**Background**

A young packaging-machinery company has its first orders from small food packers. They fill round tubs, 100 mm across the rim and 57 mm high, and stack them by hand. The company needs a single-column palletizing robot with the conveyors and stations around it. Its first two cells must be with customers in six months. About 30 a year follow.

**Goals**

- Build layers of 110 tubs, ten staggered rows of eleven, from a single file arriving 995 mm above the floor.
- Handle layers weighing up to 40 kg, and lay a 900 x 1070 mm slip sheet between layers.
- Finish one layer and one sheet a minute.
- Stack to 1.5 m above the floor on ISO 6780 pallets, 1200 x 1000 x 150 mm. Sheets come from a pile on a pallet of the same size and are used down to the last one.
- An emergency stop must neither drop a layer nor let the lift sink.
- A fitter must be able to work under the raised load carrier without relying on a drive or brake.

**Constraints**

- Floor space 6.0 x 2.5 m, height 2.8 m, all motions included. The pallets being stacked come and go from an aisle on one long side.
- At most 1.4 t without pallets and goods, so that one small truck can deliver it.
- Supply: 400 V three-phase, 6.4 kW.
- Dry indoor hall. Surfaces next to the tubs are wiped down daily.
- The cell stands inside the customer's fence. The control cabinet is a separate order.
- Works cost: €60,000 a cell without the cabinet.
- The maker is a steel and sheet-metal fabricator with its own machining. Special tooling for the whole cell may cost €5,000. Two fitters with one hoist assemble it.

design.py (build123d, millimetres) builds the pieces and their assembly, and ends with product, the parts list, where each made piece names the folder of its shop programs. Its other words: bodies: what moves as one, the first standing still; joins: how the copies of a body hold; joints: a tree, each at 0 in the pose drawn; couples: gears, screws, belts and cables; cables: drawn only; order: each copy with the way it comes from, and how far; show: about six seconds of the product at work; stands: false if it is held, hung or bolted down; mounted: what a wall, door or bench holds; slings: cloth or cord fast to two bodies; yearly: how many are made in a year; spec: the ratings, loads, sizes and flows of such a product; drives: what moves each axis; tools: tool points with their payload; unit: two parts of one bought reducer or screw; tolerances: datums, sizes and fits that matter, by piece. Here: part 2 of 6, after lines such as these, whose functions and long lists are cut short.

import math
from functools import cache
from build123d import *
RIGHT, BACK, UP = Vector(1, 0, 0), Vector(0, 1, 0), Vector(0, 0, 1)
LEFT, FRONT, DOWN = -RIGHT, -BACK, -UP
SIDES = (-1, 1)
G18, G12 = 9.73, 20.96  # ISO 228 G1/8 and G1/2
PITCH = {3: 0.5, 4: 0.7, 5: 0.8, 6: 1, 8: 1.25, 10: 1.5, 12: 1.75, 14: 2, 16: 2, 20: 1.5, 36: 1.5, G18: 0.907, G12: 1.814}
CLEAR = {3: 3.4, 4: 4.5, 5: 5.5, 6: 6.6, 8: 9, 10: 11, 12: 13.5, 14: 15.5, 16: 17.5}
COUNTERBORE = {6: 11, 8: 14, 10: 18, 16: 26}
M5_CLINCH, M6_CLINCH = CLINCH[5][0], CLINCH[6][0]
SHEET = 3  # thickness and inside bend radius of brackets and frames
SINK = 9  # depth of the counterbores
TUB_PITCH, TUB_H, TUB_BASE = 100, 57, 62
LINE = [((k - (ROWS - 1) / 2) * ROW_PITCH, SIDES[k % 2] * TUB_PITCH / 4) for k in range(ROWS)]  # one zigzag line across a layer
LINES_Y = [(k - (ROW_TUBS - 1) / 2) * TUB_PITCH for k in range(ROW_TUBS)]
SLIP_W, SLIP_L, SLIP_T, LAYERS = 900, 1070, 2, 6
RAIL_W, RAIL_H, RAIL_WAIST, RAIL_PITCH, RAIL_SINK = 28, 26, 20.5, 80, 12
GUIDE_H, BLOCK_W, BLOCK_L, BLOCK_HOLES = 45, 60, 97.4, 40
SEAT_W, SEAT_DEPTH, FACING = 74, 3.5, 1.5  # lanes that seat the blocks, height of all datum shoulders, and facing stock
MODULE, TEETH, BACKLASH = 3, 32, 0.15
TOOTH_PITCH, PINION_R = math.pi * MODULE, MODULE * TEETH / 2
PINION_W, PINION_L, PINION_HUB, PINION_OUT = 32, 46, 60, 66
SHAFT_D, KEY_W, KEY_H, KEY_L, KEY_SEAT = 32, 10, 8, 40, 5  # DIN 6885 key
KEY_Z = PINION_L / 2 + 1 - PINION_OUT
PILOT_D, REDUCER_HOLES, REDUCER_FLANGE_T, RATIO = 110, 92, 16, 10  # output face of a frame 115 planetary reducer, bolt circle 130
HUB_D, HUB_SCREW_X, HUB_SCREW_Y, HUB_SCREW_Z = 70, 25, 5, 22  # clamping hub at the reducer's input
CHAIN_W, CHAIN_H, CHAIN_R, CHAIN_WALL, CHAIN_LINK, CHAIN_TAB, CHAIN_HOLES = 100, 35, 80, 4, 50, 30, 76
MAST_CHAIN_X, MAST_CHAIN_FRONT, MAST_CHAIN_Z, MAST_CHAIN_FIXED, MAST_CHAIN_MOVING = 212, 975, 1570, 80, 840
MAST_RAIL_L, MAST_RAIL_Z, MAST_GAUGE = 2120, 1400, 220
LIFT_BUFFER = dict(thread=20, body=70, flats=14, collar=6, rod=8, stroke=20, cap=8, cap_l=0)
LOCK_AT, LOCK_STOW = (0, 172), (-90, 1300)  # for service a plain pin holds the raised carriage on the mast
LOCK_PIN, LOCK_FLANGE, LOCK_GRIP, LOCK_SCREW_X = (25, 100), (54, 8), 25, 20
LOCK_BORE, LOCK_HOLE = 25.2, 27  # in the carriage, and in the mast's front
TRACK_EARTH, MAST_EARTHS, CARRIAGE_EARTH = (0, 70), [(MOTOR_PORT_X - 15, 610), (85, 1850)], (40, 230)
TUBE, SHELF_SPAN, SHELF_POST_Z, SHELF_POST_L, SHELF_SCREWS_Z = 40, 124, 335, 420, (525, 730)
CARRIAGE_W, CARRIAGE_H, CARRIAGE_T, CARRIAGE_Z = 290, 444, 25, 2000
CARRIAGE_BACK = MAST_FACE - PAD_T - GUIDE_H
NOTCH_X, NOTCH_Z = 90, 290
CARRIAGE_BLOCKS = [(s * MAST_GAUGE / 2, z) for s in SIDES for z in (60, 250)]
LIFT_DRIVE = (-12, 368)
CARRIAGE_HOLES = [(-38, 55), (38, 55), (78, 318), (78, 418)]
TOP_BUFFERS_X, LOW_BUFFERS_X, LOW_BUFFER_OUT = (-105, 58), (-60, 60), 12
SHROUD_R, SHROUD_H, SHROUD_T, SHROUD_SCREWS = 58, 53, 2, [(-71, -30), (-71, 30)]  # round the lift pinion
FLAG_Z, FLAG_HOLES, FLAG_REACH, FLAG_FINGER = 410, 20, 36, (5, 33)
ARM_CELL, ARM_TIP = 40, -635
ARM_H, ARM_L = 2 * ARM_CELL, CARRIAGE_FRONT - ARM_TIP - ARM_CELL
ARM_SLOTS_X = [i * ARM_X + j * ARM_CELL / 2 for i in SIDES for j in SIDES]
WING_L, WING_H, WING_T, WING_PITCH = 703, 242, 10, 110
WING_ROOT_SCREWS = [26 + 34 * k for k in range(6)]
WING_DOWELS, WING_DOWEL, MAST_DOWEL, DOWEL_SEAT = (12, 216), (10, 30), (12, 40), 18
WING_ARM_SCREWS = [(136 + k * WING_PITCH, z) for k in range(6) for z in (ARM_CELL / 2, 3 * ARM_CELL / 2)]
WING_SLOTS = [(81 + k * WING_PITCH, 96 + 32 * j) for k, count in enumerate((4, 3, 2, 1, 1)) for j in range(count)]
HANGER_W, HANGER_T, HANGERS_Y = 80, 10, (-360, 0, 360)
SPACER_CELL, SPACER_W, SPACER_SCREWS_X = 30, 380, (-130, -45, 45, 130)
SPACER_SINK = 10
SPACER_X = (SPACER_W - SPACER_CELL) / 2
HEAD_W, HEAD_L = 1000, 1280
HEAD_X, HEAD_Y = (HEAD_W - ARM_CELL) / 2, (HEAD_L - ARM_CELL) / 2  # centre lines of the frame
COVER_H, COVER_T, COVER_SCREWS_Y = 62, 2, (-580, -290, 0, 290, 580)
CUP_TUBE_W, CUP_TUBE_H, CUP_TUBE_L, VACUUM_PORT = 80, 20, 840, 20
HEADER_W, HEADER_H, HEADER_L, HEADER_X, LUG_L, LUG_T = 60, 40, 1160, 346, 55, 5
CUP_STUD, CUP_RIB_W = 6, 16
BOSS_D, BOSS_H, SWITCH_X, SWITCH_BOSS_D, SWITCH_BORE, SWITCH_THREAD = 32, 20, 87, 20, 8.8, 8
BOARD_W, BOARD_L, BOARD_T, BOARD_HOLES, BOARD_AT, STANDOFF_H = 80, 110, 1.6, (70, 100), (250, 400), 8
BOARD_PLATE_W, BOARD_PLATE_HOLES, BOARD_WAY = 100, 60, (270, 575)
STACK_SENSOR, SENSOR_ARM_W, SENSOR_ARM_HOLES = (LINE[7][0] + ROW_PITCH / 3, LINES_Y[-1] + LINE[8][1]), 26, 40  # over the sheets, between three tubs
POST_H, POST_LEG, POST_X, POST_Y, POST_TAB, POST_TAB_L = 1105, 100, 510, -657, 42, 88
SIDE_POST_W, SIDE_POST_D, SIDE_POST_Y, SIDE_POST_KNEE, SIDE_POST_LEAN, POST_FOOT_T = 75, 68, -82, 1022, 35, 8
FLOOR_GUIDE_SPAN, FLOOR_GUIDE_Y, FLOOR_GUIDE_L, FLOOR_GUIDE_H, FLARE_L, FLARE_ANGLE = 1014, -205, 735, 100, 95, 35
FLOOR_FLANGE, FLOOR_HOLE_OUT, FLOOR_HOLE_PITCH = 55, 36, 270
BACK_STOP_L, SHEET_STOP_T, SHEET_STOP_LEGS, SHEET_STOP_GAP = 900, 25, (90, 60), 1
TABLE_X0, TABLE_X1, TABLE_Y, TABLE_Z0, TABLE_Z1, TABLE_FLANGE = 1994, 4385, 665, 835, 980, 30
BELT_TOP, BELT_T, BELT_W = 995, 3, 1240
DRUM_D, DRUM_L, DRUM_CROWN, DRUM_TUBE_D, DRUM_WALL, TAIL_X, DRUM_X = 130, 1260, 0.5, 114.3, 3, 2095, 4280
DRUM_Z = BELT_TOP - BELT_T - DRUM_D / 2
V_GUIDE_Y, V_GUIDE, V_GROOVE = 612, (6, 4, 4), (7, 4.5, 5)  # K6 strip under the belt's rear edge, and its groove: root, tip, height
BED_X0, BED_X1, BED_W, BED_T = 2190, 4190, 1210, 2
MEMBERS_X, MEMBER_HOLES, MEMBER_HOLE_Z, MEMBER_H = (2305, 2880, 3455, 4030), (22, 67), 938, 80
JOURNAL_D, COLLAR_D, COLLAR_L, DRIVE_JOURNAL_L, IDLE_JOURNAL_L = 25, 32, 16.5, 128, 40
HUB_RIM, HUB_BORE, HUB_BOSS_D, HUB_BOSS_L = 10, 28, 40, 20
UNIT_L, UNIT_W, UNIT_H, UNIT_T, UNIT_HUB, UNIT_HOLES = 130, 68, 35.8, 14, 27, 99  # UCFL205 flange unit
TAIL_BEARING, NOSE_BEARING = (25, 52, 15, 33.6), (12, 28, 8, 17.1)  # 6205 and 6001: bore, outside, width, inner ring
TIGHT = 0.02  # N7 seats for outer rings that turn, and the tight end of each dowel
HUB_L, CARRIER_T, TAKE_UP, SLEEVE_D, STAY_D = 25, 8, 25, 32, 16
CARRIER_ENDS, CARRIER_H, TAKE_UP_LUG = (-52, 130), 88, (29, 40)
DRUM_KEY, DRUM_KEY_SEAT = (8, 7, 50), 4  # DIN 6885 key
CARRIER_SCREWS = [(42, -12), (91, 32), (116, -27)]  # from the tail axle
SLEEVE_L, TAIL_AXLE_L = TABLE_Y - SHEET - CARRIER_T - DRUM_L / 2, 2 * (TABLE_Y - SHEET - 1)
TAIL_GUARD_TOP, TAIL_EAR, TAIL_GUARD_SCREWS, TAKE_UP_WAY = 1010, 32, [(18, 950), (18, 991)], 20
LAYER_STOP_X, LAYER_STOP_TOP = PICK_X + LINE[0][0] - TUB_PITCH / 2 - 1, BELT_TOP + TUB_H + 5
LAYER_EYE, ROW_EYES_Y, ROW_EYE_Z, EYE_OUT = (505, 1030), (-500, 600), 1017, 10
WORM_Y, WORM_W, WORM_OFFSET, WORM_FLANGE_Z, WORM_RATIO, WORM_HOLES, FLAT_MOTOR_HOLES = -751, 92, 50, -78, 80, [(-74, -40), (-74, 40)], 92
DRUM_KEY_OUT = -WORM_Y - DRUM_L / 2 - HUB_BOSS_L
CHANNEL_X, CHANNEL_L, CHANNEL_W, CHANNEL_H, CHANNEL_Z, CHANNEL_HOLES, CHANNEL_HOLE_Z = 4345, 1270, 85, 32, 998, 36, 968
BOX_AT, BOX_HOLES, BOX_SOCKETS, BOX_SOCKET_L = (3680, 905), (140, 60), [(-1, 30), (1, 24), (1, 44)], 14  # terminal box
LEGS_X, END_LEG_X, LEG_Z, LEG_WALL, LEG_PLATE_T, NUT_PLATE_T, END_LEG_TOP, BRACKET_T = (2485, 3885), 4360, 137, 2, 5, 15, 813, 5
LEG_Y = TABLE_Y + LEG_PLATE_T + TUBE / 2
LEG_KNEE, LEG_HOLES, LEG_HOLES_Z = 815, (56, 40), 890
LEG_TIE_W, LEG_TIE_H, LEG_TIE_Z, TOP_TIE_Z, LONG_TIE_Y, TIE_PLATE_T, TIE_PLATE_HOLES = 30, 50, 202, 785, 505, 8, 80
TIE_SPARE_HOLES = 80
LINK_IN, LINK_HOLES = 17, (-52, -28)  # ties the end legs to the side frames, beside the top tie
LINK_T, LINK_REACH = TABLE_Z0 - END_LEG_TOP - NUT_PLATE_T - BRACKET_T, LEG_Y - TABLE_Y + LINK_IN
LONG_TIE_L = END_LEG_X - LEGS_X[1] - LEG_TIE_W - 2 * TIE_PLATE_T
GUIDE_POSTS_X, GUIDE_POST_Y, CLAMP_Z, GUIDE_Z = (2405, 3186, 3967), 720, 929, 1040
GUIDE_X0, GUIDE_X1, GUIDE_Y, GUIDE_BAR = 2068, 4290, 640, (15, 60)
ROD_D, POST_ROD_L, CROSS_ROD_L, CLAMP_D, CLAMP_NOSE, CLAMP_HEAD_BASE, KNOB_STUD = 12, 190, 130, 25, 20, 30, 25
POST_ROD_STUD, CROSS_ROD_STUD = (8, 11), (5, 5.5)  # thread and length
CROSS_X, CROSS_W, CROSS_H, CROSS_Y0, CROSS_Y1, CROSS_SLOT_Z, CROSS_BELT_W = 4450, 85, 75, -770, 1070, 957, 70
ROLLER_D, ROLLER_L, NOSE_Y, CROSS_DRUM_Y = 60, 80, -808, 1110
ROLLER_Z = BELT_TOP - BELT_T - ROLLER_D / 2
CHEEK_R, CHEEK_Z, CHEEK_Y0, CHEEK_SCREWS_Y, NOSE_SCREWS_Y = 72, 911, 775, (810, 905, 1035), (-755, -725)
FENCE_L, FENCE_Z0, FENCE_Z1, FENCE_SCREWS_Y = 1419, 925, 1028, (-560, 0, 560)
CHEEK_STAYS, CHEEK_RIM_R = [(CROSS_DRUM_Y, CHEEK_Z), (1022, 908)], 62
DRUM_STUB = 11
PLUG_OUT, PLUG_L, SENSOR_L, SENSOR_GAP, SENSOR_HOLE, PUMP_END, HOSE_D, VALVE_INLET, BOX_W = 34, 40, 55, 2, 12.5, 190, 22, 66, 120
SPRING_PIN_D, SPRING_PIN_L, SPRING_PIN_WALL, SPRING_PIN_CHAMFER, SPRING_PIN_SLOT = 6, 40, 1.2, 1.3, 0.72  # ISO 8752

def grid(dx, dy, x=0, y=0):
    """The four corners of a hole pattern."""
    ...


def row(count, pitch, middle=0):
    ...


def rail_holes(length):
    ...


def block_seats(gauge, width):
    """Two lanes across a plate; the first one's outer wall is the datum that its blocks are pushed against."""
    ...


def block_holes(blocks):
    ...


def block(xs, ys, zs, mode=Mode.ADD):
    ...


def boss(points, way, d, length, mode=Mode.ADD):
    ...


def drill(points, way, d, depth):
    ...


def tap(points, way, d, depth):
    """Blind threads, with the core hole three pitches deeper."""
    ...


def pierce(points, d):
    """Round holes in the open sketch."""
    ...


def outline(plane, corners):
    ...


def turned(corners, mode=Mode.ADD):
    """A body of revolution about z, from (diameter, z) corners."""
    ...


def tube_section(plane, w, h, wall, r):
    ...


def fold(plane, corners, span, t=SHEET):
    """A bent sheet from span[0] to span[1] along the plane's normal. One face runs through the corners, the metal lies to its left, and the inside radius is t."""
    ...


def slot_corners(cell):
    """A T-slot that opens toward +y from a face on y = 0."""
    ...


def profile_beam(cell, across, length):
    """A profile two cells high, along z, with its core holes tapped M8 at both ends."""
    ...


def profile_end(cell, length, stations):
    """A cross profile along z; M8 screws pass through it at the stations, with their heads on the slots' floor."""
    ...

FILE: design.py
# ---------------------------------------------------------------- carriage and arm


def make_carriage_plate():
    """The blocks' seats lie on z = 0."""
    half, sunk = CARRIAGE_W / 2, LIFT_BUFFER["body"] + LIFT_BUFFER["collar"] + 3
    with BuildPart() as plate:
        with BuildSketch(Plane.XY.offset(-SEAT_DEPTH)) as sketch:
            Polygon((-half, 0), (half, 0), (half, NOTCH_Z), (NOTCH_X, NOTCH_Z), (NOTCH_X, CARRIAGE_H), (-half, CARRIAGE_H), align=None)
            fillet(sketch.vertices().group_by(Axis.Y)[1], 12)
            pierce([LIFT_DRIVE], PILOT_D)  # the pinion passes it, so the drive comes out whole
            pierce(grid(REDUCER_HOLES, REDUCER_HOLES, *LIFT_DRIVE), 8)
            pierce([LOCK_AT], LOCK_BORE)
            pierce(CARRIAGE_HOLES, CLEAR[6])
        extrude(amount=SEAT_DEPTH + CARRIAGE_T)
        for lane in block_seats(MAST_GAUGE, CARRIAGE_W):
            block(lane, (0, CARRIAGE_H), (-SEAT_DEPTH, 0), Mode.SUBTRACT)
        chamfer([e for e in plate.edges().filter_by(GeomType.CIRCLE).group_by(Axis.Z)[-1] if e.radius > PILOT_D / 2 - 1], 1)
        with Locations([(x, y, CARRIAGE_T) for x, y in block_holes(CARRIAGE_BLOCKS)]):
            CounterBoreHole(CLEAR[8] / 2, COUNTERBORE[8] / 2, SINK)
        for s in SIDES:
            tap([(s * half, y, CARRIAGE_T / 2) for y in WING_ROOT_SCREWS], LEFT * s, 8, 18)
            drill([(s * half, y, CARRIAGE_T / 2) for y in WING_DOWELS], LEFT * s, WING_DOWEL[0] - TIGHT, WING_DOWEL[1] - WING_T + 4)
        tap([(LIFT_DRIVE[0] + x, LIFT_DRIVE[1] + y, 0) for x, y in SHROUD_SCREWS], UP, 5, 10)
        tap([(*CARRIAGE_EARTH, CARRIAGE_T)], DOWN, 5, 10)
        tap([(LOCK_AT[0] + LOCK_SCREW_X, LOCK_AT[1], CARRIAGE_T)], DOWN, 6, 12)
        tap([(-half, y, CARRIAGE_T / 2) for y in row(2, FLAG_HOLES, FLAG_Z)], RIGHT, 6, 12)
        tap([(x, CARRIAGE_H, CARRIAGE_T / 2) for x in TOP_BUFFERS_X], FRONT, LIFT_BUFFER["thread"], sunk)
        tap([(x, 0, CARRIAGE_T / 2) for x in LOW_BUFFERS_X], BACK, LIFT_BUFFER["thread"], sunk - LOW_BUFFER_OUT)
    return plate.part


def make_arm_gusset():
    with BuildPart() as gusset:
        with BuildSketch():
            Polygon((0, 0), (WING_L, 0), (WING_L, ARM_H + 3), (CARRIAGE_T + 3, WING_H), (0, WING_H), align=None)
            with Locations(WING_SLOTS):
                SlotOverall(70, 16, mode=Mode.SUBTRACT)
            pierce(WING_ARM_SCREWS + [(CARRIAGE_T / 2, z) for z in WING_ROOT_SCREWS], CLEAR[8])
            pierce([(CARRIAGE_T / 2, z) for z in WING_DOWELS], WING_DOWEL[0])
        extrude(amount=WING_T)
    return gusset.part


def make_arm_beam():
    return profile_beam(ARM_CELL, 2, ARM_L)


def make_arm_end():
    return profile_end(ARM_CELL, CARRIAGE_W, ARM_SLOTS_X)


def make_chain_bracket():
    """Stands on the right gusset's upper screws and carries the moving end of the mast's chain."""
    back, screws = MAST_CHAIN_FRONT - CARRIAGE_BACK, MAST_CHAIN_Z + MAST_CHAIN_MOVING + CHAIN_TAB / 2 - CARRIAGE_Z
    middle = MAST_CHAIN_X - CARRIAGE_W / 2 - WING_T
    with BuildPart() as bracket:
        fold(Plane.XY, [(middle + CHAIN_W / 2, back), (0, back), (0, -32)], (WING_ROOT_SCREWS[-3] - 15, CARRIAGE_H))
        drill([(0, -CARRIAGE_T / 2, z) for z in WING_ROOT_SCREWS[-3:]], RIGHT, CLEAR[8], SHEET)
        drill([(x, back, screws) for x in row(2, CHAIN_HOLES, middle)], FRONT, M6_CLINCH, SHEET)
    return bracket.part


def make_pinion_guard():  # keeps fingers from the lift pinion, and is open toward the rack
    r, t, mouth = SHROUD_R, SHROUD_T, PINION_R - MODULE - 4
    with BuildPart() as guard:
        fold(Plane.XY, [(mouth, r), (-r, r), (-r, -r), (mouth, -r)], (2 * t, SHROUD_H), t)
        fold(Plane.XZ, [(-r - 22, 0), (t - r, 0), (t - r, SHROUD_H / 2)], (-45, 45), t)
        drill([(x, y, 0) for x, y in SHROUD_SCREWS], UP, CLEAR[5], t)
    return guard.part


def make_lift_flag():
    with BuildPart() as flag:
        fold(Plane.XY, [(0, -CARRIAGE_T / 2), (0, FLAG_REACH), (-34, FLAG_REACH)], FLAG_FINGER)
        block((-SHEET, 0), row(2, CARRIAGE_T), (-FLAG_HOLES, FLAG_FINGER[0]))
        drill([(0, 0, z) for z in row(2, FLAG_HOLES)], LEFT, CLEAR[6], SHEET)
    return flag.part


# ---------------------------------------------------------------- head


def make_hanger_plate():
    with BuildPart() as plate:
        with BuildSketch():
            RectangleRounded(SPACER_W, HANGER_W, 4)
            pierce(grid(2 * SPACER_X, HANGER_W / 2) + [(x, 0) for x in ARM_SLOTS_X], CLEAR[8])
        extrude(amount=HANGER_T)
    return plate.part


def make_spacer_beam():
    return profile_beam(SPACER_CELL, 1, 2 * HEAD_Y - SPACER_CELL)


def make_spacer_end():
    with BuildPart() as end:
        add(profile_end(SPACER_CELL, SPACER_W, row(2, 2 * SPACER_X)))
        mouths = [(0, SPACER_CELL, z) for z in SPACER_SCREWS_X]
        drill(mouths, FRONT, CLEAR[8], 2 * SPACER_CELL)
        drill(mouths, FRONT, COUNTERBORE[8], SPACER_SINK)
    return end.part


def make_head_side():
    return profile_beam(ARM_CELL, 1, HEAD_L - 2 * ARM_CELL)


def make_head_end():
    return profile_end(ARM_CELL, HEAD_W, row(2, 2 * HEAD_X))


def cup_tube_section():
    """An extrusion with two ribs on its floor, as thick as the cups' threads are long."""
    with BuildSketch() as section:
        add(tube_section(Plane.XY, CUP_TUBE_W, CUP_TUBE_H, SHEET, 1))
        with Locations([(x, (CUP_STUD - CUP_TUBE_H) / 2) for x in row(2, TUB_PITCH / 2)]):
            Trapezoid(CUP_RIB_W + CUP_STUD, CUP_STUD, 60)
    return section.sketch


def make_cup_tube():
    """Carries one line of suction cups, and opens into both headers."""
    with BuildPart() as tube:
        extrude(Plane.YZ * cup_tube_section(), amount=CUP_TUBE_L / 2, both=True)
        drill([(x, y, -CUP_TUBE_H / 2) for x, y in LINE], UP, G18, CUP_STUD)
        drill([(s * HEADER_X, 0, CUP_TUBE_H / 2) for s in SIDES], DOWN, VACUUM_PORT, SHEET)
    return tube.part


def make_inlet_tube():
    with BuildPart() as tube:
        add(make_cup_tube())
        drill([(0, 0, CUP_TUBE_H / 2)], DOWN, VACUUM_PORT, SHEET)
        drill([(SWITCH_X, 0, CUP_TUBE_H / 2)], DOWN, 6, SHEET)
    return tube.part


def make_tube_plug():
    with BuildPart() as plug:
        with BuildSketch():
            RectangleRounded(CUP_TUBE_W, CUP_TUBE_H - 2, 1)
        extrude(amount=SHEET)
    return plug.part


def make_header():
    with BuildPart() as header:
        extrude(tube_section(Plane.YZ, HEADER_W, HEADER_H, SHEET, 1), amount=HEADER_L / 2, both=True)
        drill([(x, 0, -HEADER_H / 2) for x in LINES_Y], UP, VACUUM_PORT, SHEET)
    return header.part


def make_header_lug():  # closes a header and hangs it on the frame
    with BuildPart() as lug:
        extrude(outline(Plane.YZ, [(0, 0), (LUG_L, 0), (LUG_L, LUG_T), (LUG_T, LUG_T), (LUG_T, HEADER_H), (0, HEADER_H)]), amount=HEADER_W / 2, both=True)
        drill([(0, HEAD_Y - HEADER_L / 2, 0)], UP, CLEAR[8], LUG_T)
    return lug.part


def make_valve_boss():
    with BuildPart() as socket:
        turned([(G12, 0), (BOSS_D, 0), (BOSS_D, BOSS_H - 1), (BOSS_D - 2, BOSS_H), (G12, BOSS_H)])
    return socket.part


def make_switch_boss():  # tapped only at its top, clear of the weld's heat
    with BuildPart() as socket:
        turned([(SWITCH_BORE, 0), (SWITCH_BOSS_D, 0), (SWITCH_BOSS_D, BOSS_H - 1), (SWITCH_BOSS_D - 2, BOSS_H), (SWITCH_BORE, BOSS_H)])
        drill([(0, 0, BOSS_H)], DOWN, G18, SWITCH_THREAD)
    return socket.part


def make_head_cover():
    inner, outer, end, bend = SPACER_W / 2 + 1, HEAD_W / 2 - ARM_CELL, HEAD_L / 2, 2 * COVER_T
    with BuildPart() as cover:
        fold(Plane.XZ, [(HEAD_W / 2 - 4, COVER_T), (outer, COVER_T), (outer, COVER_H), (inner, COVER_H), (inner, 0)], (bend - end, end - bend), COVER_T)
        fold(Plane.YZ, [(end, 0), (end, COVER_H), (-end, COVER_H), (-end, 0)], (inner + bend, outer - bend), COVER_T)
        drill([(HEAD_X, y, 0) for y in COVER_SCREWS_Y], UP, CLEAR[8], COVER_T)
    return cover.part


def make_board_plate():
    x, y = BOARD_AT
    with BuildPart() as plate:
        with BuildSketch():
            with Locations((0, -BOARD_L / 2 - 4)):
                RectangleRounded(BOARD_PLATE_W, HEAD_Y + 18 - y + BOARD_L / 2, 4, align=(Align.CENTER, Align.MIN))
            pierce([(k, HEAD_Y - y) for k in row(2, BOARD_PLATE_HOLES)], CLEAR[8])
            pierce(grid(*BOARD_HOLES), 3)
            pierce([(BOARD_WAY[0] - x, BOARD_WAY[1] - y)], 36)
        extrude(amount=SHEET)
    return plate.part


def make_sensor_arm():  # reaches in from the head's rear end
    reach = HEAD_Y - STACK_SENSOR[1]
    with BuildPart() as arm:
        with BuildSketch():
            RectangleRounded(SENSOR_ARM_HOLES + 24, ARM_CELL - 4, 4)
            with Locations((0, -reach / 2)):
                SlotCenterToCenter(reach, SENSOR_ARM_W, rotation=90)
            pierce([(x, 0) for x in row(2, SENSOR_ARM_HOLES)], CLEAR[8])
            pierce([(0, -reach)], SENSOR_HOLE)
        extrude(amount=SHEET)
    return arm.part


def make_head_board():  # valve driver and sensor terminals
    with BuildPart() as board:
        with BuildSketch():
            Rectangle(BOARD_W, BOARD_L)
            pierce(grid(*BOARD_HOLES), 3.2)
        extrude(amount=BOARD_T)
    return board.part


# ---------------------------------------------------------------- stations


def make_corner_post():
    with BuildPart() as post:
        fold(Plane.XY, [(-POST_LEG, 0), (0, 0), (0, POST_LEG)], (0, POST_H))
        tips = post.edges().group_by(Axis.Z)[-1]
        fillet([tips.sort_by(Axis.X)[0], tips.sort_by(Axis.Y)[-1]], 55)
    return post.part


def make_post_tab():
    with BuildPart() as tab:
        with BuildSketch():
            Rectangle(POST_TAB_L, POST_TAB)
            SlotCenterToCenter(52, CLEAR[10], mode=Mode.SUBTRACT)  # for two M10 floor anchors
        extrude(amount=POST_FOOT_T)
    return tab.part


def make_sheet_stop():  # in the right corner post; a pile pushed into its notch lies centred under the head, which passes over it
    x, y, (along, across) = SLIP_W / 2 - POST_X, -SLIP_L / 2 - POST_Y, SHEET_STOP_LEGS
    post = [(-POST_LEG, SHEET), (-3 * SHEET, SHEET), (-SHEET, 3 * SHEET), (-SHEET, POST_LEG)]
    with BuildPart() as stop:
        with BuildSketch():
            Polygon(post + [(x + 10, y + across), (x, y + across), (x, y), (x - along, y), (x - along, y - 10)], align=None)
            pierce([(x - 5, y / 2)], 60)
        extrude(amount=SHEET_STOP_T)
    return stop.part


def make_side_post():
    """A channel whose web leans back at the top, to lead the sheets in."""
    top, knee, half, bend, lean = POST_H - POST_FOOT_T, SIDE_POST_KNEE - POST_FOOT_T, SIDE_POST_D / 2, 2 * SHEET, math.tan(math.radians(SIDE_POST_LEAN))
    with BuildPart() as post:
        fold(Plane.XY, [(SIDE_POST_W, half), (0, half), (0, -half), (SIDE_POST_W, -half)], (0, knee - bend))
        fold(Plane.XZ, [((top - knee) * lean, top), (0, knee), (0, 0)], (bend + SHEET - half, half - bend - SHEET))
        cheek = [(bend + SHEET, 0), (SIDE_POST_W, 0), (SIDE_POST_W, top), ((top - knee) * lean, top), (bend + SHEET, knee + (bend + SHEET) / lean)]
        for y in (-half, half - SHEET):
            extrude(outline(Plane.XZ.offset(y), cheek), amount=SHEET, dir=FRONT)
    return post.part


def make_side_post_foot():
    with BuildPart() as foot:
        with BuildSketch():
            with Locations((SIDE_POST_W / 2 + 2, 0)):
                RectangleRounded(SIDE_POST_W + 16, 150, 6)
            pierce(grid(50, 112, SIDE_POST_W / 2 + 2), CLEAR[10])  # for M10 floor anchors
        extrude(amount=POST_FOOT_T)
    return foot.part


def floor_guide(entry):
    """The pallet runs along x = 0. The far end is flared, and the near end too if it is the entry."""
    out, on = (FLARE_L * f(math.radians(FLARE_ANGLE)) for f in (math.sin, math.cos))
    with BuildPart() as guide:
        fold(Plane.XY, [(out, FLOOR_GUIDE_L + on), (0, FLOOR_GUIDE_L), (0, 0)] + [(out, -on)] * entry, (2 * SHEET, FLOOR_GUIDE_H))
        fillet([e for e in guide.edges() if e.length < SHEET + 0.1 and e.center().X > out / 2], 40)
        fold(Plane.XZ, [(0, 30), (0, 0), (FLOOR_FLANGE, 0)], (40 - FLOOR_GUIDE_L, -40))
        fillet([e for e in guide.edges().filter_by(Axis.Z) if e.center().Z < SHEET and e.center().X > FLOOR_FLANGE - 1], 25)
        drill([(FLOOR_HOLE_OUT, y, 0) for y in row(3, FLOOR_HOLE_PITCH, FLOOR_GUIDE_L / 2)], UP, CLEAR[10], SHEET)  # for M10 floor anchors
    return guide.part


def make_right_floor_guide():
    return floor_guide(entry=False)


def make_left_floor_guide():  # its flare leads the pallet in from the aisle
    with BuildPart() as guide:
        mirror(floor_guide(entry=True), about=Plane.YZ)
    return guide.part


def make_back_stop():  # ends the pallet's way under the head
    with BuildPart() as stop:
        fold(Plane.YZ, [(0, FLOOR_GUIDE_H), (0, 0), (FLOOR_GUIDE_H, 0)], row(2, BACK_STOP_L), BRACKET_T)
        drill([(x, FLOOR_HOLE_OUT, 0) for x in row(4, FLOOR_HOLE_PITCH)], UP, CLEAR[10], BRACKET_T)  # for M10 floor anchors
    return stop.part


# ---------------------------------------------------------------- belt table


def side_frame(holes):
    """The channel with its web's outside on y = 0, its tail end on x = 0 and its underside on z = 0; holes are (diameter, places) of one side only."""
    length, high = TABLE_X1 - TABLE_X0, TABLE_Z1 - TABLE_Z0
    shared = [
        (CLEAR[6], [(x + k, MEMBER_HOLE_Z) for x in MEMBERS_X for k in MEMBER_HOLES] + [(TAIL_X + x, DRUM_Z + z) for x, z in CARRIER_SCREWS] + [(TABLE_X0 + x, z) for x, z in TAIL_GUARD_SCREWS]),
        (CLEAR[8], [(x, CLAMP_Z) for x in GUIDE_POSTS_X] + [p for x in LEGS_X for p in grid(*LEG_HOLES, x, LEG_HOLES_Z)]),
        (CLEAR[14], [(x, DRUM_Z) for x in row(2, UNIT_HOLES, DRUM_X)]),
        (JOURNAL_D + 12, [(DRUM_X, DRUM_Z)]),
        (M6_CLINCH, [(x, CHANNEL_HOLE_Z) for x in row(2, CHANNEL_HOLES, CHANNEL_X)]),
    ]
    with BuildPart() as frame:
        fold(Plane.YZ, [(0, high), (0, 0), (TABLE_FLANGE, 0)], (0, length))
        block((BED_X0 - TABLE_X0 - 4, BED_X1 - TABLE_X0 + 4), (0, SHEET), (high - 3 * SHEET, high), Mode.SUBTRACT)  # bend reliefs
        fold(Plane.YZ, [(TABLE_FLANGE, high), (0, high), (0, high / 2)], (BED_X0 - TABLE_X0, BED_X1 - TABLE_X0))
        ear = TAIL_GUARD_TOP - TABLE_Z0
        extrude(outline(Plane.XZ, [(0, high), (TAIL_EAR, high), (TAIL_EAR - 8, ear), (0, ear)]), amount=SHEET, dir=BACK)
        for d, places in shared + holes:
            drill([(x - TABLE_X0, 0, z - TABLE_Z0) for x, z in places], BACK, d, SHEET)
        drill([(END_LEG_X + x - TABLE_X0, LINK_IN, 0) for x in LINK_HOLES], UP, M6_CLINCH, SHEET)
    return frame.part


def make_front_side_frame():
    return side_frame([(CLEAR[8], [(DRUM_X + x, DRUM_Z + z) for x, z in WORM_HOLES])])


def make_rear_side_frame():
    with BuildPart() as frame:
        mirror(side_frame([(M5_CLINCH, grid(*BOX_HOLES, *BOX_AT))]), about=Plane.XZ)
    return frame.part


def make_cross_member():
    half, top = TABLE_Y - SHEET, BELT_TOP - BELT_T - BED_T - MEMBER_HOLE_Z
    with BuildPart() as member:
        fold(Plane.XZ, [(35, top), (0, top), (0, top - MEMBER_H)], (-BED_W / 2, BED_W / 2))
        fold(Plane.XY, [(80, half), (0, half), (0, -half), (80, -half)], (top - MEMBER_H, MEMBER_H - top))
        for s in SIDES:
            drill([(x, s * half, 0) for x in MEMBER_HOLES], FRONT * s, M6_CLINCH, SHEET)
    return member.part


def make_slider_bed():
    with BuildPart() as bed:
        with BuildSketch():
            RectangleRounded(BED_X1 - BED_X0, BED_W, 5)
        extrude(amount=BED_T)
    return bed.part


def make_drum_tube():
    with BuildPart() as tube:
        Cylinder(DRUM_TUBE_D / 2, DRUM_L - 2 * HUB_RIM)
        Hole(DRUM_TUBE_D / 2 - DRUM_WALL)
    return tube.part


def v_corners(root, tip, height):
    """The section of the belt's guide strip or of its groove, as (diameter, z) corners on a drum."""
    return [(DRUM_D, -V_GUIDE_Y - root / 2), (DRUM_D, -V_GUIDE_Y + root / 2), (DRUM_D - 2 * height, -V_GUIDE_Y + tip / 2), (DRUM_D - 2 * height, -V_GUIDE_Y - tip / 2)]


def make_lagging():  # bonded to the welded drum and ground true on its own bearing seats; crown and groove track the belt
    half = [(DRUM_TUBE_D + 0.04, DRUM_L / 2), (DRUM_D - 2 * DRUM_CROWN, DRUM_L / 2), (DRUM_D, DRUM_L / 4)]
    with BuildPart() as lagging:
        turned(half + [(d, -z) for d, z in half[::-1]])
        turned(v_corners(*V_GROOVE), Mode.SUBTRACT)
    return lagging.part


def hub_profile():
    """The spigot that enters a drum's tube, and the rim that stops on its end."""
    spigot = DRUM_TUBE_D - 2 * DRUM_WALL - 0.2
    return [(spigot - 2, -HUB_L), (spigot, 1 - HUB_L), (spigot, -HUB_RIM), (DRUM_TUBE_D, -HUB_RIM), (DRUM_TUBE_D, 0)]


def make_drive_hub():  # both are welded in on a mandrel through their bores
    with BuildPart() as hub:
        turned([(HUB_BORE, -HUB_L), *hub_profile(), (HUB_BOSS_D, 0), (HUB_BOSS_D, HUB_BOSS_L - 1), (HUB_BOSS_D - 2, HUB_BOSS_L), (HUB_BORE + 1, HUB_BOSS_L), (HUB_BORE, HUB_BOSS_L - 0.5)])
        drill([(-HUB_BOSS_D / 2, 0, HUB_BOSS_L / 2)], RIGHT, SPRING_PIN_D, HUB_BOSS_D)
    return hub.part


def drum_journal(length):
    """Press seat in the hub with its cross pin's hole, collar, and the seat of the flange unit."""
    seat, deep, end = HUB_BORE + 2 * TIGHT, HUB_L + HUB_BOSS_L, COLLAR_L + length
    with BuildPart() as journal:
        turned([(0, -deep), (HUB_BORE - 1, -deep), (seat, 1 - deep), (seat, 0), (COLLAR_D, 0), (COLLAR_D, COLLAR_L), (JOURNAL_D - 0.02, COLLAR_L), (JOURNAL_D - 0.02, end - 1), (JOURNAL_D - 2, end), (0, end)])
        drill([(-COLLAR_D / 2, 0, -HUB_BOSS_L / 2)], RIGHT, SPRING_PIN_D, COLLAR_D)
    return journal.part


def make_idle_journal():
    return drum_journal(IDLE_JOURNAL_L)


def make_drive_journal():
    with BuildPart() as journal:
        add(drum_journal(DRIVE_JOURNAL_L))
        with BuildSketch(Plane.YZ.offset(JOURNAL_D / 2)):
            with Locations((0, DRUM_KEY_OUT)):
                SlotOverall(DRUM_KEY[2], DRUM_KEY[0], rotation=90)
        extrude(amount=-DRUM_KEY_SEAT, mode=Mode.SUBTRACT)
    return journal.part


def make_tail_hub():
    _, seat, wide, _ = TAIL_BEARING
    with BuildPart() as hub:
        turned([(seat - 6, -HUB_L), *hub_profile(), (seat + 1, 0), (seat - TIGHT, -0.5), (seat - TIGHT, -wide), (seat - 6, -wide)])
    return hub.part


def make_tail_axle():
    with BuildPart() as axle:
        Cylinder(JOURNAL_D / 2, TAIL_AXLE_L)
        drill([(-JOURNAL_D / 2, 0, z) for z in row(2, DRUM_L + SLEEVE_L)], RIGHT, 8, JOURNAL_D)
    return axle.part


def make_axle_sleeve():
    with BuildPart() as sleeve:
        turned([(JOURNAL_D + 0.2, 0), (SLEEVE_D, 0), (SLEEVE_D, SLEEVE_L), (JOURNAL_D + 0.2, SLEEVE_L)])
        drill([(-SLEEVE_D / 2, 0, SLEEVE_L / 2)], RIGHT, CLEAR[8], SLEEVE_D)
    return sleeve.part


def make_axle_carrier():  # the tail axle slides in its slot to tension the belt
    with BuildPart() as carrier:
        with BuildSketch():
            with Locations((sum(CARRIER_ENDS) / 2, 0)):
                RectangleRounded(CARRIER_ENDS[1] - CARRIER_ENDS[0], CARRIER_H, 6)
            SlotCenterToCenter(2 * TAKE_UP, JOURNAL_D + 0.3, mode=Mode.SUBTRACT)
            pierce(CARRIER_SCREWS, 6)
        extrude(amount=CARRIER_T)
    return carrier.part


def make_take_up_lug():  # across the carrier's end; the take-up screw bears on it
    with BuildPart() as lug:
        with BuildSketch():
            with Locations((SLEEVE_L / 2 + CARRIER_T, 0)):
                Rectangle(*TAKE_UP_LUG, align=(Align.MAX, Align.CENTER))
            pierce([(0, 0)], CLEAR[8])
        extrude(amount=CARRIER_T / 2, both=True)
    return lug.part


def make_tail_guard():
    """Covers the tail drum; its upturned wall stops the layer at the tubs' rims."""
    half, top, low = TABLE_Y - SHEET, TAIL_GUARD_TOP - DRUM_Z, TABLE_Z0 + 10 - DRUM_Z
    stop = LAYER_STOP_X - SHEET - TABLE_X0
    with BuildPart() as guard:
        fold(Plane.XZ, [(stop, LAYER_STOP_TOP - DRUM_Z), (stop, top), (0, top), (0, low)], (3 * SHEET - half, half - 3 * SHEET))
        fold(Plane.XY, [(TAIL_EAR, half), (0, half), (0, -half), (TAIL_EAR, -half)], (TAKE_UP_WAY / 2, top - 3 * SHEET))
        drill([(stop, LAYER_EYE[0], LAYER_EYE[1] - DRUM_Z)], RIGHT, SENSOR_HOLE, SHEET)
        for s in SIDES:
            block((0, SHEET), (s * (DRUM_L + SLEEVE_L - TAKE_UP_WAY) / 2, s * half), row(2, TAKE_UP_WAY), Mode.SUBTRACT)  # a socket reaches the take-up screw
            drill([(x, s * half, z - DRUM_Z) for x, z in TAIL_GUARD_SCREWS], FRONT * s, M6_CLINCH, SHEET)
    return guard.part


def tapped_post(d, length):
    with BuildPart() as post:
        turned([(0, 0), (d - 1, 0), (d, 0.5), (d, length - 0.5), (d - 1, length), (0, length)])
        tap([(0, 0, 0)], UP, 8, 12)
        tap([(0, 0, length)], DOWN, 8, 12)
    return post.part


def make_end_channel():  # stands between the two conveyors; the cell needs a further unit to lift each row over it
    half, bend = CHANNEL_W / 2, 2 * SHEET
    end, low = TABLE_Y + SHEET, CHANNEL_HOLE_Z - CHANNEL_Z - 10
    with BuildPart() as channel:
        fold(Plane.XZ, [(-half, CHANNEL_H), (-half, 0), (half, 0), (half, CHANNEL_H)], row(2, CHANNEL_L))
        fold(Plane.YZ, [(end, low), (end, SHEET), (-end, SHEET), (-end, low)], (bend + SHEET - half, half - bend - SHEET))
        drill([(half, y, ROW_EYE_Z - CHANNEL_Z) for y in ROW_EYES_Y], LEFT, SENSOR_HOLE, SHEET)
        for s in SIDES:
            drill([(x, s * end, CHANNEL_HOLE_Z - CHANNEL_Z) for x in row(2, CHANNEL_HOLES)], FRONT * s, CLEAR[6], SHEET)
    return channel.part


def make_leg():
    """Its top is cut at 45 degrees, rising toward the table."""
    with BuildPart() as leg:
        extrude(tube_section(Plane.XY, TUBE, TUBE, LEG_WALL, 3), amount=LEG_KNEE - LEG_Z + TUBE)
        split(bisect_by=Plane(origin=(0, 0, LEG_KNEE - LEG_Z), z_dir=(0, -1, 1)), keep=Keep.BOTTOM)
    return leg.part


def make_leg_cap():
    with BuildPart() as cap:
        with BuildSketch():
            RectangleRounded(TUBE, 56, 3)
        extrude(amount=LEG_WALL)
    return cap.part


def make_leg_plate():
    with BuildPart() as plate:
        with BuildSketch() as sketch:
            side = [(TUBE / 2, -150), (TUBE / 2, -95), (TUBE, -55), (TUBE, 36)]
            Polygon(side + [(-x, y) for x, y in side[::-1]], align=None)
            fillet(sketch.vertices().group_by(Axis.Y)[-1], 8)
            pierce(grid(*LEG_HOLES), CLEAR[8])
        extrude(amount=LEG_PLATE_T)
    return plate.part


def make_end_leg():
    with BuildPart() as leg:
        extrude(tube_section(Plane.XY, TUBE, TUBE, LEG_WALL, 3), amount=END_LEG_TOP - LEG_Z)
    return leg.part


def make_nut_plate():
    with BuildPart() as plate:
        with BuildSketch():
            RectangleRounded(TUBE, TUBE, 3)
            pierce([(0, 0)], 16)
        extrude(amount=NUT_PLATE_T)
    return plate.part


def make_frame_link():
    half, far, top = TUBE / 2, LINK_HOLES[0] - 10, LINK_REACH + 12
    with BuildPart() as link:
        with BuildSketch() as sketch:
            Polygon((-half, -half), (half, -half), (half, top), (far, top), (far, LINK_REACH - 12), align=None)
            fillet(sketch.vertices(), 4)
            pierce([(0, 0)], CLEAR[16])
            pierce([(x, LINK_REACH) for x in LINK_HOLES], CLEAR[6])
        extrude(amount=LINK_T)
    return link.part


def make_leg_tie():
    with BuildPart() as tie:
        extrude(tube_section(Plane.YZ, LEG_TIE_W, LEG_TIE_H, LEG_WALL, 3), amount=LEG_Y - TUBE / 2, both=True)
        drill([(x, -LEG_TIE_W / 2, 0) for x in row(2, TIE_SPARE_HOLES)], BACK, CLEAR[8], LEG_WALL)
    return tie.part


def make_drilled_leg_tie():
    with BuildPart() as tie:
        add(make_leg_tie())
        stations = [x for s in SIDES for x in row(2, TIE_PLATE_HOLES, s * LONG_TIE_Y)]
        drill([(x, -LEG_TIE_W / 2, 0) for x in stations], BACK, CLEAR[8], LEG_WALL)
        drill([(x, LEG_TIE_W / 2, 0) for x in stations], FRONT, COUNTERBORE[8], LEG_WALL)  # the heads pass the outer wall
    return tie.part


def make_long_tie():
    with BuildPart() as tie:
        extrude(tube_section(Plane.YZ, LEG_TIE_W, LEG_TIE_H, LEG_WALL, 3), amount=LONG_TIE_L / 2, both=True)
    return tie.part


def make_tie_plate():
    with BuildPart() as plate:
        with BuildSketch():
            RectangleRounded(TIE_PLATE_HOLES + 32, LEG_TIE_H + 8, 4)
            pierce([(x, 0) for x in row(2, TIE_PLATE_HOLES)], 8)
        extrude(amount=TIE_PLATE_T)
    return plate.part


def make_guide_rail():  # a plain bar, since slots would hold dirt beside the tubs
    with BuildPart() as rail:
        with BuildSketch():
            RectangleRounded(*GUIDE_BAR, 1.5)
        extrude(amount=GUIDE_X1 - GUIDE_X0)
        tap([(-GUIDE_BAR[0] / 2, 0, x - GUIDE_X0) for x in GUIDE_POSTS_X], RIGHT, 5, 9)
    return rail.part


def rod_clamp(base):
    """Tapped M8 at its foot; a star knob in its nose presses the rod that crosses it at base."""
    length = base + CLAMP_NOSE
    with BuildPart() as clamp:
        turned([(0, 0), (CLAMP_D - 2, 0), (CLAMP_D, 1), (CLAMP_D, length - 1), (CLAMP_D - 2, length), (0, length)])
        drill([(-CLAMP_D / 2, 0, base)], RIGHT, ROD_D + 0.1, CLAMP_D)
        drill([(0, 0, length)], DOWN, 8, CLAMP_NOSE)
        tap([(0, 0, 0)], UP, 8, 14)
    return clamp.part


def make_post_clamp():
    return rod_clamp(GUIDE_POST_Y - TABLE_Y)


def make_head_clamp():
    return rod_clamp(CLAMP_HEAD_BASE)


def rod_profile(length, thread, stud):
    """A rod below z = 0, with a threaded stud and its relief above."""
    relief, core = 2 * PITCH[thread], thread - 1.5 * PITCH[thread]
    return [(ROD_D - 2, -length), (ROD_D, 1 - length), (ROD_D, 0), (core, 0), (core, relief), (thread, relief), (thread, stud - 0.6), (thread - 1.2, stud)]


def make_post_rod():
    with BuildPart() as rod:
        turned([(0, -POST_ROD_L), *rod_profile(POST_ROD_L, *POST_ROD_STUD), (0, POST_ROD_STUD[1])])
    return rod.part


def make_cross_rod():
    with BuildPart() as rod:
        turned([(0, -CROSS_ROD_L), *rod_profile(CROSS_ROD_L, *CROSS_ROD_STUD), (0, CROSS_ROD_STUD[1])])
    return rod.part

# ---------------------------------------------------------------- cross conveyor


def cross_beam_section():
    """Its top on y = 0 carries the belt between two ribs; the belt returns through the lower hollow."""
    slot_y, half = CROSS_SLOT_Z - BELT_TOP + BELT_T, CROSS_W / 2
    with BuildSketch() as section:
        side = [(half, -CROSS_H), (half, -10), (half - 4, -10), (half - 4, 2), (CROSS_BELT_W / 2 + 0.5, 2), (CROSS_BELT_W / 2 + 0.5, 0)]
        Polygon(side + [(-x, y) for x, y in side[::-1]], align=None)
        side = [(half - 12, slot_y - 11), (half - 12, slot_y + 11), (half - 3, slot_y + 11), (half - 3, -13), (half - 7, -13), (half - 7, -3)]
        Polygon(side + [(-x, y) for x, y in side[::-1]], align=None, mode=Mode.SUBTRACT)
        side = [(half - 3, 3 - CROSS_H), (half - 3, slot_y - 14)]
        Polygon(side + [(-x, y) for x, y in side[::-1]], align=None, mode=Mode.SUBTRACT)
        with Locations([Pos(s * half, slot_y) * Rot(Z=-90 * s) for s in SIDES]):
            Polygon(slot_corners(SPACER_CELL), align=None, mode=Mode.SUBTRACT)
    return section.sketch


def make_cross_beam():
    with BuildPart() as beam:
        extrude(cross_beam_section(), amount=CROSS_Y1 - CROSS_Y0)
    return beam.part


def make_drive_cheek():
    with BuildPart() as cheek:
        with BuildSketch() as sketch:
            Circle(CHEEK_R)
            low = BELT_TOP - BELT_T - CROSS_H - CHEEK_Z
            Polygon((CHEEK_Y0 - CROSS_DRUM_Y, low), (0, low), (0, CHEEK_R), (CHEEK_Y0 - CROSS_DRUM_Y, CHEEK_R), align=None)
            fillet(sketch.vertices().sort_by_distance((-CHEEK_R, low))[0], 130)
            pierce([(0, ROLLER_Z - CHEEK_Z)], 12.5)
            pierce([(y - CROSS_DRUM_Y, z - CHEEK_Z) for y, z in CHEEK_STAYS + [(y, CROSS_SLOT_Z) for y in CHEEK_SCREWS_Y]], CLEAR[8])
            with PolarLocations(CHEEK_RIM_R, 5, -145, 325):
                Circle(CLEAR[4] / 2, mode=Mode.SUBTRACT)
        extrude(amount=SHEET)
    return cheek.part


def make_cheek_stay():
    return tapped_post(STAY_D, CROSS_W)


def make_nose_cheek():
    with BuildPart() as cheek:
        with BuildSketch():
            with Locations((36, 0)):
                RectangleRounded(124, 40, 8)
            pierce([(0, 0)], CLEAR[6])
            pierce([(y - NOSE_Y, CROSS_SLOT_Z - ROLLER_Z) for y in NOSE_SCREWS_Y], CLEAR[8])
        extrude(amount=SHEET)
    return cheek.part


def make_nose_roller():
    _, seat, wide, _ = NOSE_BEARING
    half = [(seat - 4, ROLLER_L / 2 - wide), (seat - TIGHT, ROLLER_L / 2 - wide), (seat - TIGHT, ROLLER_L / 2 - 0.5), (seat + 1, ROLLER_L / 2), (ROLLER_D - 2, ROLLER_L / 2), (ROLLER_D, ROLLER_L / 2 - 1)]
    with BuildPart() as roller:
        turned(half + [(d, -z) for d, z in half[::-1]])
    return roller.part


def make_nose_axle():
    seat, _, wide, _ = NOSE_BEARING
    half = [(0, CROSS_W / 2), (seat - 1, CROSS_W / 2), (seat + TIGHT / 2, CROSS_W / 2 - 0.5), (seat + TIGHT / 2, ROLLER_L / 2 - wide), (STAY_D, ROLLER_L / 2 - wide)]
    with BuildPart() as axle:
        turned(half + [(d, -z) for d, z in half[::-1]])
        for s in SIDES:
            tap([(0, 0, s * CROSS_W / 2)], DOWN * s, 6, 12)
    return axle.part


def make_fence_plate():
    with BuildPart() as plate:
        with BuildSketch():
            with Locations((0, (FENCE_Z0 + FENCE_Z1) / 2 - CROSS_SLOT_Z)):
                RectangleRounded(FENCE_L, FENCE_Z1 - FENCE_Z0, 3)
            pierce([(y, 0) for y in FENCE_SCREWS_Y], CLEAR[8])
        extrude(amount=SHEET)
    return plate.part


def make_beam_bracket():
    reach, slot = CROSS_X - CROSS_W / 2 - END_LEG_X, CROSS_SLOT_Z - END_LEG_TOP - NUT_PLATE_T
    with BuildPart() as bracket:
        fold(Plane.XZ, [(-TUBE / 2, 0), (reach, 0), (reach, slot + 15)], (-TUBE / 2, TUBE / 2), BRACKET_T)
        drill([(0, 0, 0)], UP, CLEAR[16], BRACKET_T)
        drill([(reach, 0, slot)], LEFT, CLEAR[8], BRACKET_T)
    return bracket.part


# ---------------------------------------------------------------- bought: guides and drives


def rail_section(play):
    w, n, h = RAIL_W / 2 + play, RAIL_WAIST / 2 + play, RAIL_H
    side = [(w, -play), (w, h * 0.45), (n, h * 0.58), (n, h * 0.68), (w, h * 0.8), (w, h * 0.95 + play), (w - h * 0.05, h + play)]
    return outline(Plane.YZ, side + [(-y, z) for y, z in side[::-1]])


def make_rail(length):
    with BuildPart() as rail:
        extrude(rail_section(0), amount=length / 2, both=True)
        with Locations([(x, 0, RAIL_H) for x in rail_holes(length)]):
            CounterBoreHole(CLEAR[8] / 2, COUNTERBORE[8] / 2, RAIL_SINK)
    return rail.part


def make_guide_block():
    with BuildPart() as carriage:
        block((-35, 35), (-BLOCK_W / 2, BLOCK_W / 2), (6, GUIDE_H))
        chamfer(carriage.edges().filter_by(Axis.X).group_by(Axis.Z)[-1], 1)
        block((-BLOCK_L / 2, BLOCK_L / 2), (1 - BLOCK_W / 2, BLOCK_W / 2 - 1), (6, GUIDE_H - 2))  # end caps with wipers
        boss([(BLOCK_L / 2, 0, GUIDE_H - 8.5)], RIGHT, 7, 12)  # grease nipple
        extrude(rail_section(0.05), amount=BLOCK_L, both=True, mode=Mode.SUBTRACT)
        drill([(x, y, GUIDE_H) for x, y in block_holes([(0, 0)])], DOWN, 8, 10)
    return carriage.part


def servo_sockets(size):
    """Power and encoder socket, where they leave the motor's flank."""
    return [(0, size["body"] / 2, size["length"] - back) for back in (70, 32)]


def make_servo_stator(size):
    """Housing with winding, bearings and encoder head; both have a spring-applied brake."""
    length, body = size["length"], size["body"]
    corners = grid(size["holes"], size["holes"])
    with BuildPart() as stator:
        with BuildSketch():
            RectangleRounded(size["flange"], size["flange"], 12)
            pierce(corners, CLEAR[size["screw"]])
        extrude(amount=size["flange_t"])
        with BuildSketch():
            RectangleRounded(body, body, 14)
            pierce(corners, 0.24 * body)
            with PolarLocations(body / 2, 4):  # cooling flutes
                with GridLocations(1, body / 2.4, 1, 2):
                    Rectangle(10, body / 14, mode=Mode.SUBTRACT)
        extrude(amount=length - 14)
        with BuildSketch(Plane.XY.offset(length - 14)):
            RectangleRounded(body - 12, body - 12, 0.28 * body)
        extrude(amount=14)
        fillet(stator.edges().group_by(Axis.Z)[-1], 6)
        turned([(0, length), (90, length), (86, length + 8), (64, length + 8), (62, length + size["cap"] - 3), (56, length + size["cap"]), (0, length + size["cap"])])
        boss([(0, 0, 0)], DOWN, size["pilot"] - 0.04, 5)
        turned([(0, -5), (size["shaft"] + 0.06, -5), *[(d + 0.06, z) for d, z in rotor_profile(size, 0.05)], (0, length + 14.05)], Mode.SUBTRACT)
        boss(servo_sockets(size), BACK, 23, 16)
    return stator.part


def rotor_profile(size, play):
    """Magnet core, rear hub and encoder disc."""
    shaft, core, length = size["shaft"], 0.55 * size["body"], size["length"]
    steps = [(shaft, core, 24 - play), (core, 20, length - 50 + play), (20, 60, length - 30 - play), (60, 12, length - 22 + play), (12, 40, length + 11 - play)]
    return [p for a, b, z in steps for p in ((a, z), (b, z))] + [(40, length + 14 + play)]


def make_servo_rotor(size):
    with BuildPart() as rotor:
        turned([(0, -size["shaft_l"]), (size["shaft"] - 2, -size["shaft_l"]), (size["shaft"], 1 - size["shaft_l"]), *rotor_profile(size, 0), (0, size["length"] + 14)])
    return rotor.part


def make_reducer_housing(size, servo):
    length = size["length"]
    with BuildPart() as housing:
        with BuildSketch():
            RectangleRounded(size["body"], size["body"], 12)
            with Locations(grid(REDUCER_HOLES + 32, REDUCER_HOLES + 32)):  # room for the screws and their key
                RectangleRounded(50, 50, 9, mode=Mode.SUBTRACT)
        extrude(amount=length)
        for width, z, high in ((size["flange"], 0, REDUCER_FLANGE_T), (servo["flange"], length, -size["adaptor"])):
            with BuildSketch(Plane.XY.offset(z)):
                RectangleRounded(width, width, 12)
            extrude(amount=high)
        for y in row(size["ribs"], 15):
            block((0, size["body"] / 2 + 8), row(2, 8, y), (REDUCER_FLANGE_T, length / 2))
        boss([(0, 0, 0)], DOWN, PILOT_D - 0.04, 12)
        turned([(0, -12), (45.06, -12), (45.06, 39.95), (88, 39.95), (88, 70.05), (HUB_D + 0.06, 70.05), (HUB_D + 0.06, length - 11.95), (42, length - 11.95), (42, length - 6), (servo["pilot"], length - 6), (servo["pilot"], length), (0, length)], Mode.SUBTRACT)
        drill([(x, y, 0) for x, y in grid(REDUCER_HOLES, REDUCER_HOLES)], UP, CLEAR[8], length if size["key_ways"] else REDUCER_FLANGE_T)
        drill([(x, y, length) for x, y in grid(servo["holes"], servo["holes"])], DOWN, servo["screw"], 25)
        drill([(HUB_SCREW_X, 0, length - HUB_SCREW_Z)], BACK, 12, servo["flange"])  # way to the hub's screw
    return housing.part


def make_reducer_output():
    """Planet carrier and keyed shaft."""
    end = 2 - PINION_OUT
    with BuildPart() as output:
        turned([(0, end), (SHAFT_D - 2, end), (SHAFT_D - 0.02, end + 1), (SHAFT_D - 0.02, PINION_L - PINION_OUT), (45, PINION_L - PINION_OUT), (45, 40), (84, 40), (84, 70), (11, 70), (11, 45), (0, 45)])
        drill([(0, 0, end)], UP, 8, 22)
        with BuildSketch(Plane.YZ.offset(SHAFT_D / 2)):
            with Locations((0, KEY_Z)):
                SlotOverall(KEY_L, KEY_W, rotation=90)
        extrude(amount=-KEY_SEAT, mode=Mode.SUBTRACT)
    return output.part


def make_reducer_input(size, servo):
    """Sun shaft and clamping hub."""
    top, floor = size["length"] - 12, size["length"] - servo["shaft_l"] - 2
    with BuildPart() as hub:
        turned([(0, 46), (10, 46), (10, 70.1), (HUB_D, 70.1), (HUB_D, top), (servo["shaft"], top), (servo["shaft"], floor), (0, floor)])
        block((0, HUB_D), (-1, 1), (floor, top), Mode.SUBTRACT)
        seat = [(HUB_SCREW_X, HUB_SCREW_Y, size["length"] - HUB_SCREW_Z)]
        drill(seat, BACK, COUNTERBORE[6], HUB_D)
        drill(seat, FRONT, CLEAR[6], HUB_SCREW_Y)
        drill(seat, FRONT, 6, HUB_D)
    return hub.part


def make_key(w, h, length):
    with BuildPart() as key:
        with BuildSketch():
            SlotOverall(length, w)
        extrude(amount=h)
        chamfer(key.edges().filter_by(Axis.Z, reverse=True), 0.5 if w > 8 else 0.3)
    return key.part


def make_motor_plug():
    """Angled M23 plug; its cable leaves toward -x."""
    with BuildPart() as plug:
        turned([(23, 2), (28, 2), (28, 20), (25, 22), (25, 44), (19, 47), (0, 47), (0, 16), (23, 16)])
        boss([(0, 0, PLUG_OUT)], LEFT, 20, PLUG_L)
    return plug.part


def make_worm_housing():
    """Size 50 worm reducer: hollow shaft along y, worm upright, input flange below."""
    half = WORM_W / 2
    with BuildPart() as housing:
        with BuildSketch(Plane.XZ):
            with Locations((-12, 0)):
                RectangleRounded(144, 120, 10)
        extrude(amount=half, both=True)
        with BuildSketch(Plane.XZ.offset(half)):  # recess round the output boss
            with Locations((-6, 0)):
                RectangleRounded(118, 106, 6)
            RectangleRounded(84, 84, 20, mode=Mode.SUBTRACT)
            with PolarLocations(55, 4, 45):
                Rectangle(40, 7, mode=Mode.SUBTRACT)
            with PolarLocations(35, 8):
                Circle(3.4)
        extrude(amount=-12, mode=Mode.SUBTRACT)
        boss([(-WORM_OFFSET, 0, WORM_FLANGE_Z)], UP, 160, 8)
        boss([(-WORM_OFFSET, 0, WORM_FLANGE_Z)], UP, 64, 20)
        boss([(-12, 12 - half, 60)], UP, 14, 5)  # oil plug
        drill([(x, y, 60) for x, y in grid(100, 70, -12)], DOWN, 8.5, 6)  # spare foot holes
        drill([(0, -half, 0)], BACK, 40.06, WORM_W)
        drill([(0, -12.05, 0)], BACK, 82, 24.1)
        drill([(-WORM_OFFSET, 0, WORM_FLANGE_Z)], UP, 20.06, 128.05)
        drill([(x, -half, z) for x, z in WORM_HOLES], BACK, CLEAR[8], WORM_W)
        drill([(x, y, WORM_FLANGE_Z) for x, y in grid(FLAT_MOTOR_HOLES, FLAT_MOTOR_HOLES, -WORM_OFFSET)], UP, 8, 8)
    return housing.part


def make_worm_wheel():
    with BuildPart() as wheel:
        Cylinder(20, WORM_W)
        Cylinder(WORM_OFFSET - 10.5, 24)
        Hole(JOURNAL_D / 2)
        block((0, JOURNAL_D / 2 + 3.3), (-DRUM_KEY[0] / 2, DRUM_KEY[0] / 2), (-WORM_W, WORM_W), Mode.SUBTRACT)
    return wheel.part


def make_worm():
    with BuildPart() as worm:
        turned([(11, 0.05), (20, 0.05), (20, 128), (0, 128), (0, 25), (11, 25)])
        block((4.05, 7), (-4, 4), (0.05, 25))  # drives on the motor shaft's flat
    return worm.part


def make_flat_motor_stator():
    with BuildPart() as stator:
        turned([(11.06, 0), (156, 0), (156, -10), (116, -10), (108, -24), (0, -24), (0, -20.05), (100.1, -20.05), (100.1, -9.95), (11.06, -9.95)])
        drill([(x, y, 0) for x, y in grid(FLAT_MOTOR_HOLES, FLAT_MOTOR_HOLES)], DOWN, CLEAR[8], 10)
    return stator.part


def make_flat_motor_rotor():
    with BuildPart() as rotor:
        turned([(0, -20), (100, -20), (100, -10), (11, -10), (11, 23), (0, 23)])
        block((4, 7), (-6, 6), (0, 23), Mode.SUBTRACT)
    return rotor.part


def make_drum_motor_axle():
    with BuildPart() as axle:
        Cylinder(STAY_D / 2, CROSS_W)
        Cylinder(24, ROLLER_L - 20)
        Cylinder(6, CROSS_W + 2 * DRUM_STUB)  # the lead leaves through one of these stubs
    return axle.part


def make_drum_motor_shell():
    with BuildPart() as shell:
        Cylinder(ROLLER_D / 2, ROLLER_L)
        Cylinder(24.5, ROLLER_L - 19.9, mode=Mode.SUBTRACT)
        Hole(STAY_D / 2 + 0.03)
    return shell.part


def make_belt(centres, d, width):
    with BuildPart() as belt:
        with BuildSketch():
            SlotCenterToCenter(centres, d + 2 * BELT_T)
            SlotCenterToCenter(centres, d, mode=Mode.SUBTRACT)
        extrude(amount=width / 2, both=True)
    return belt.part
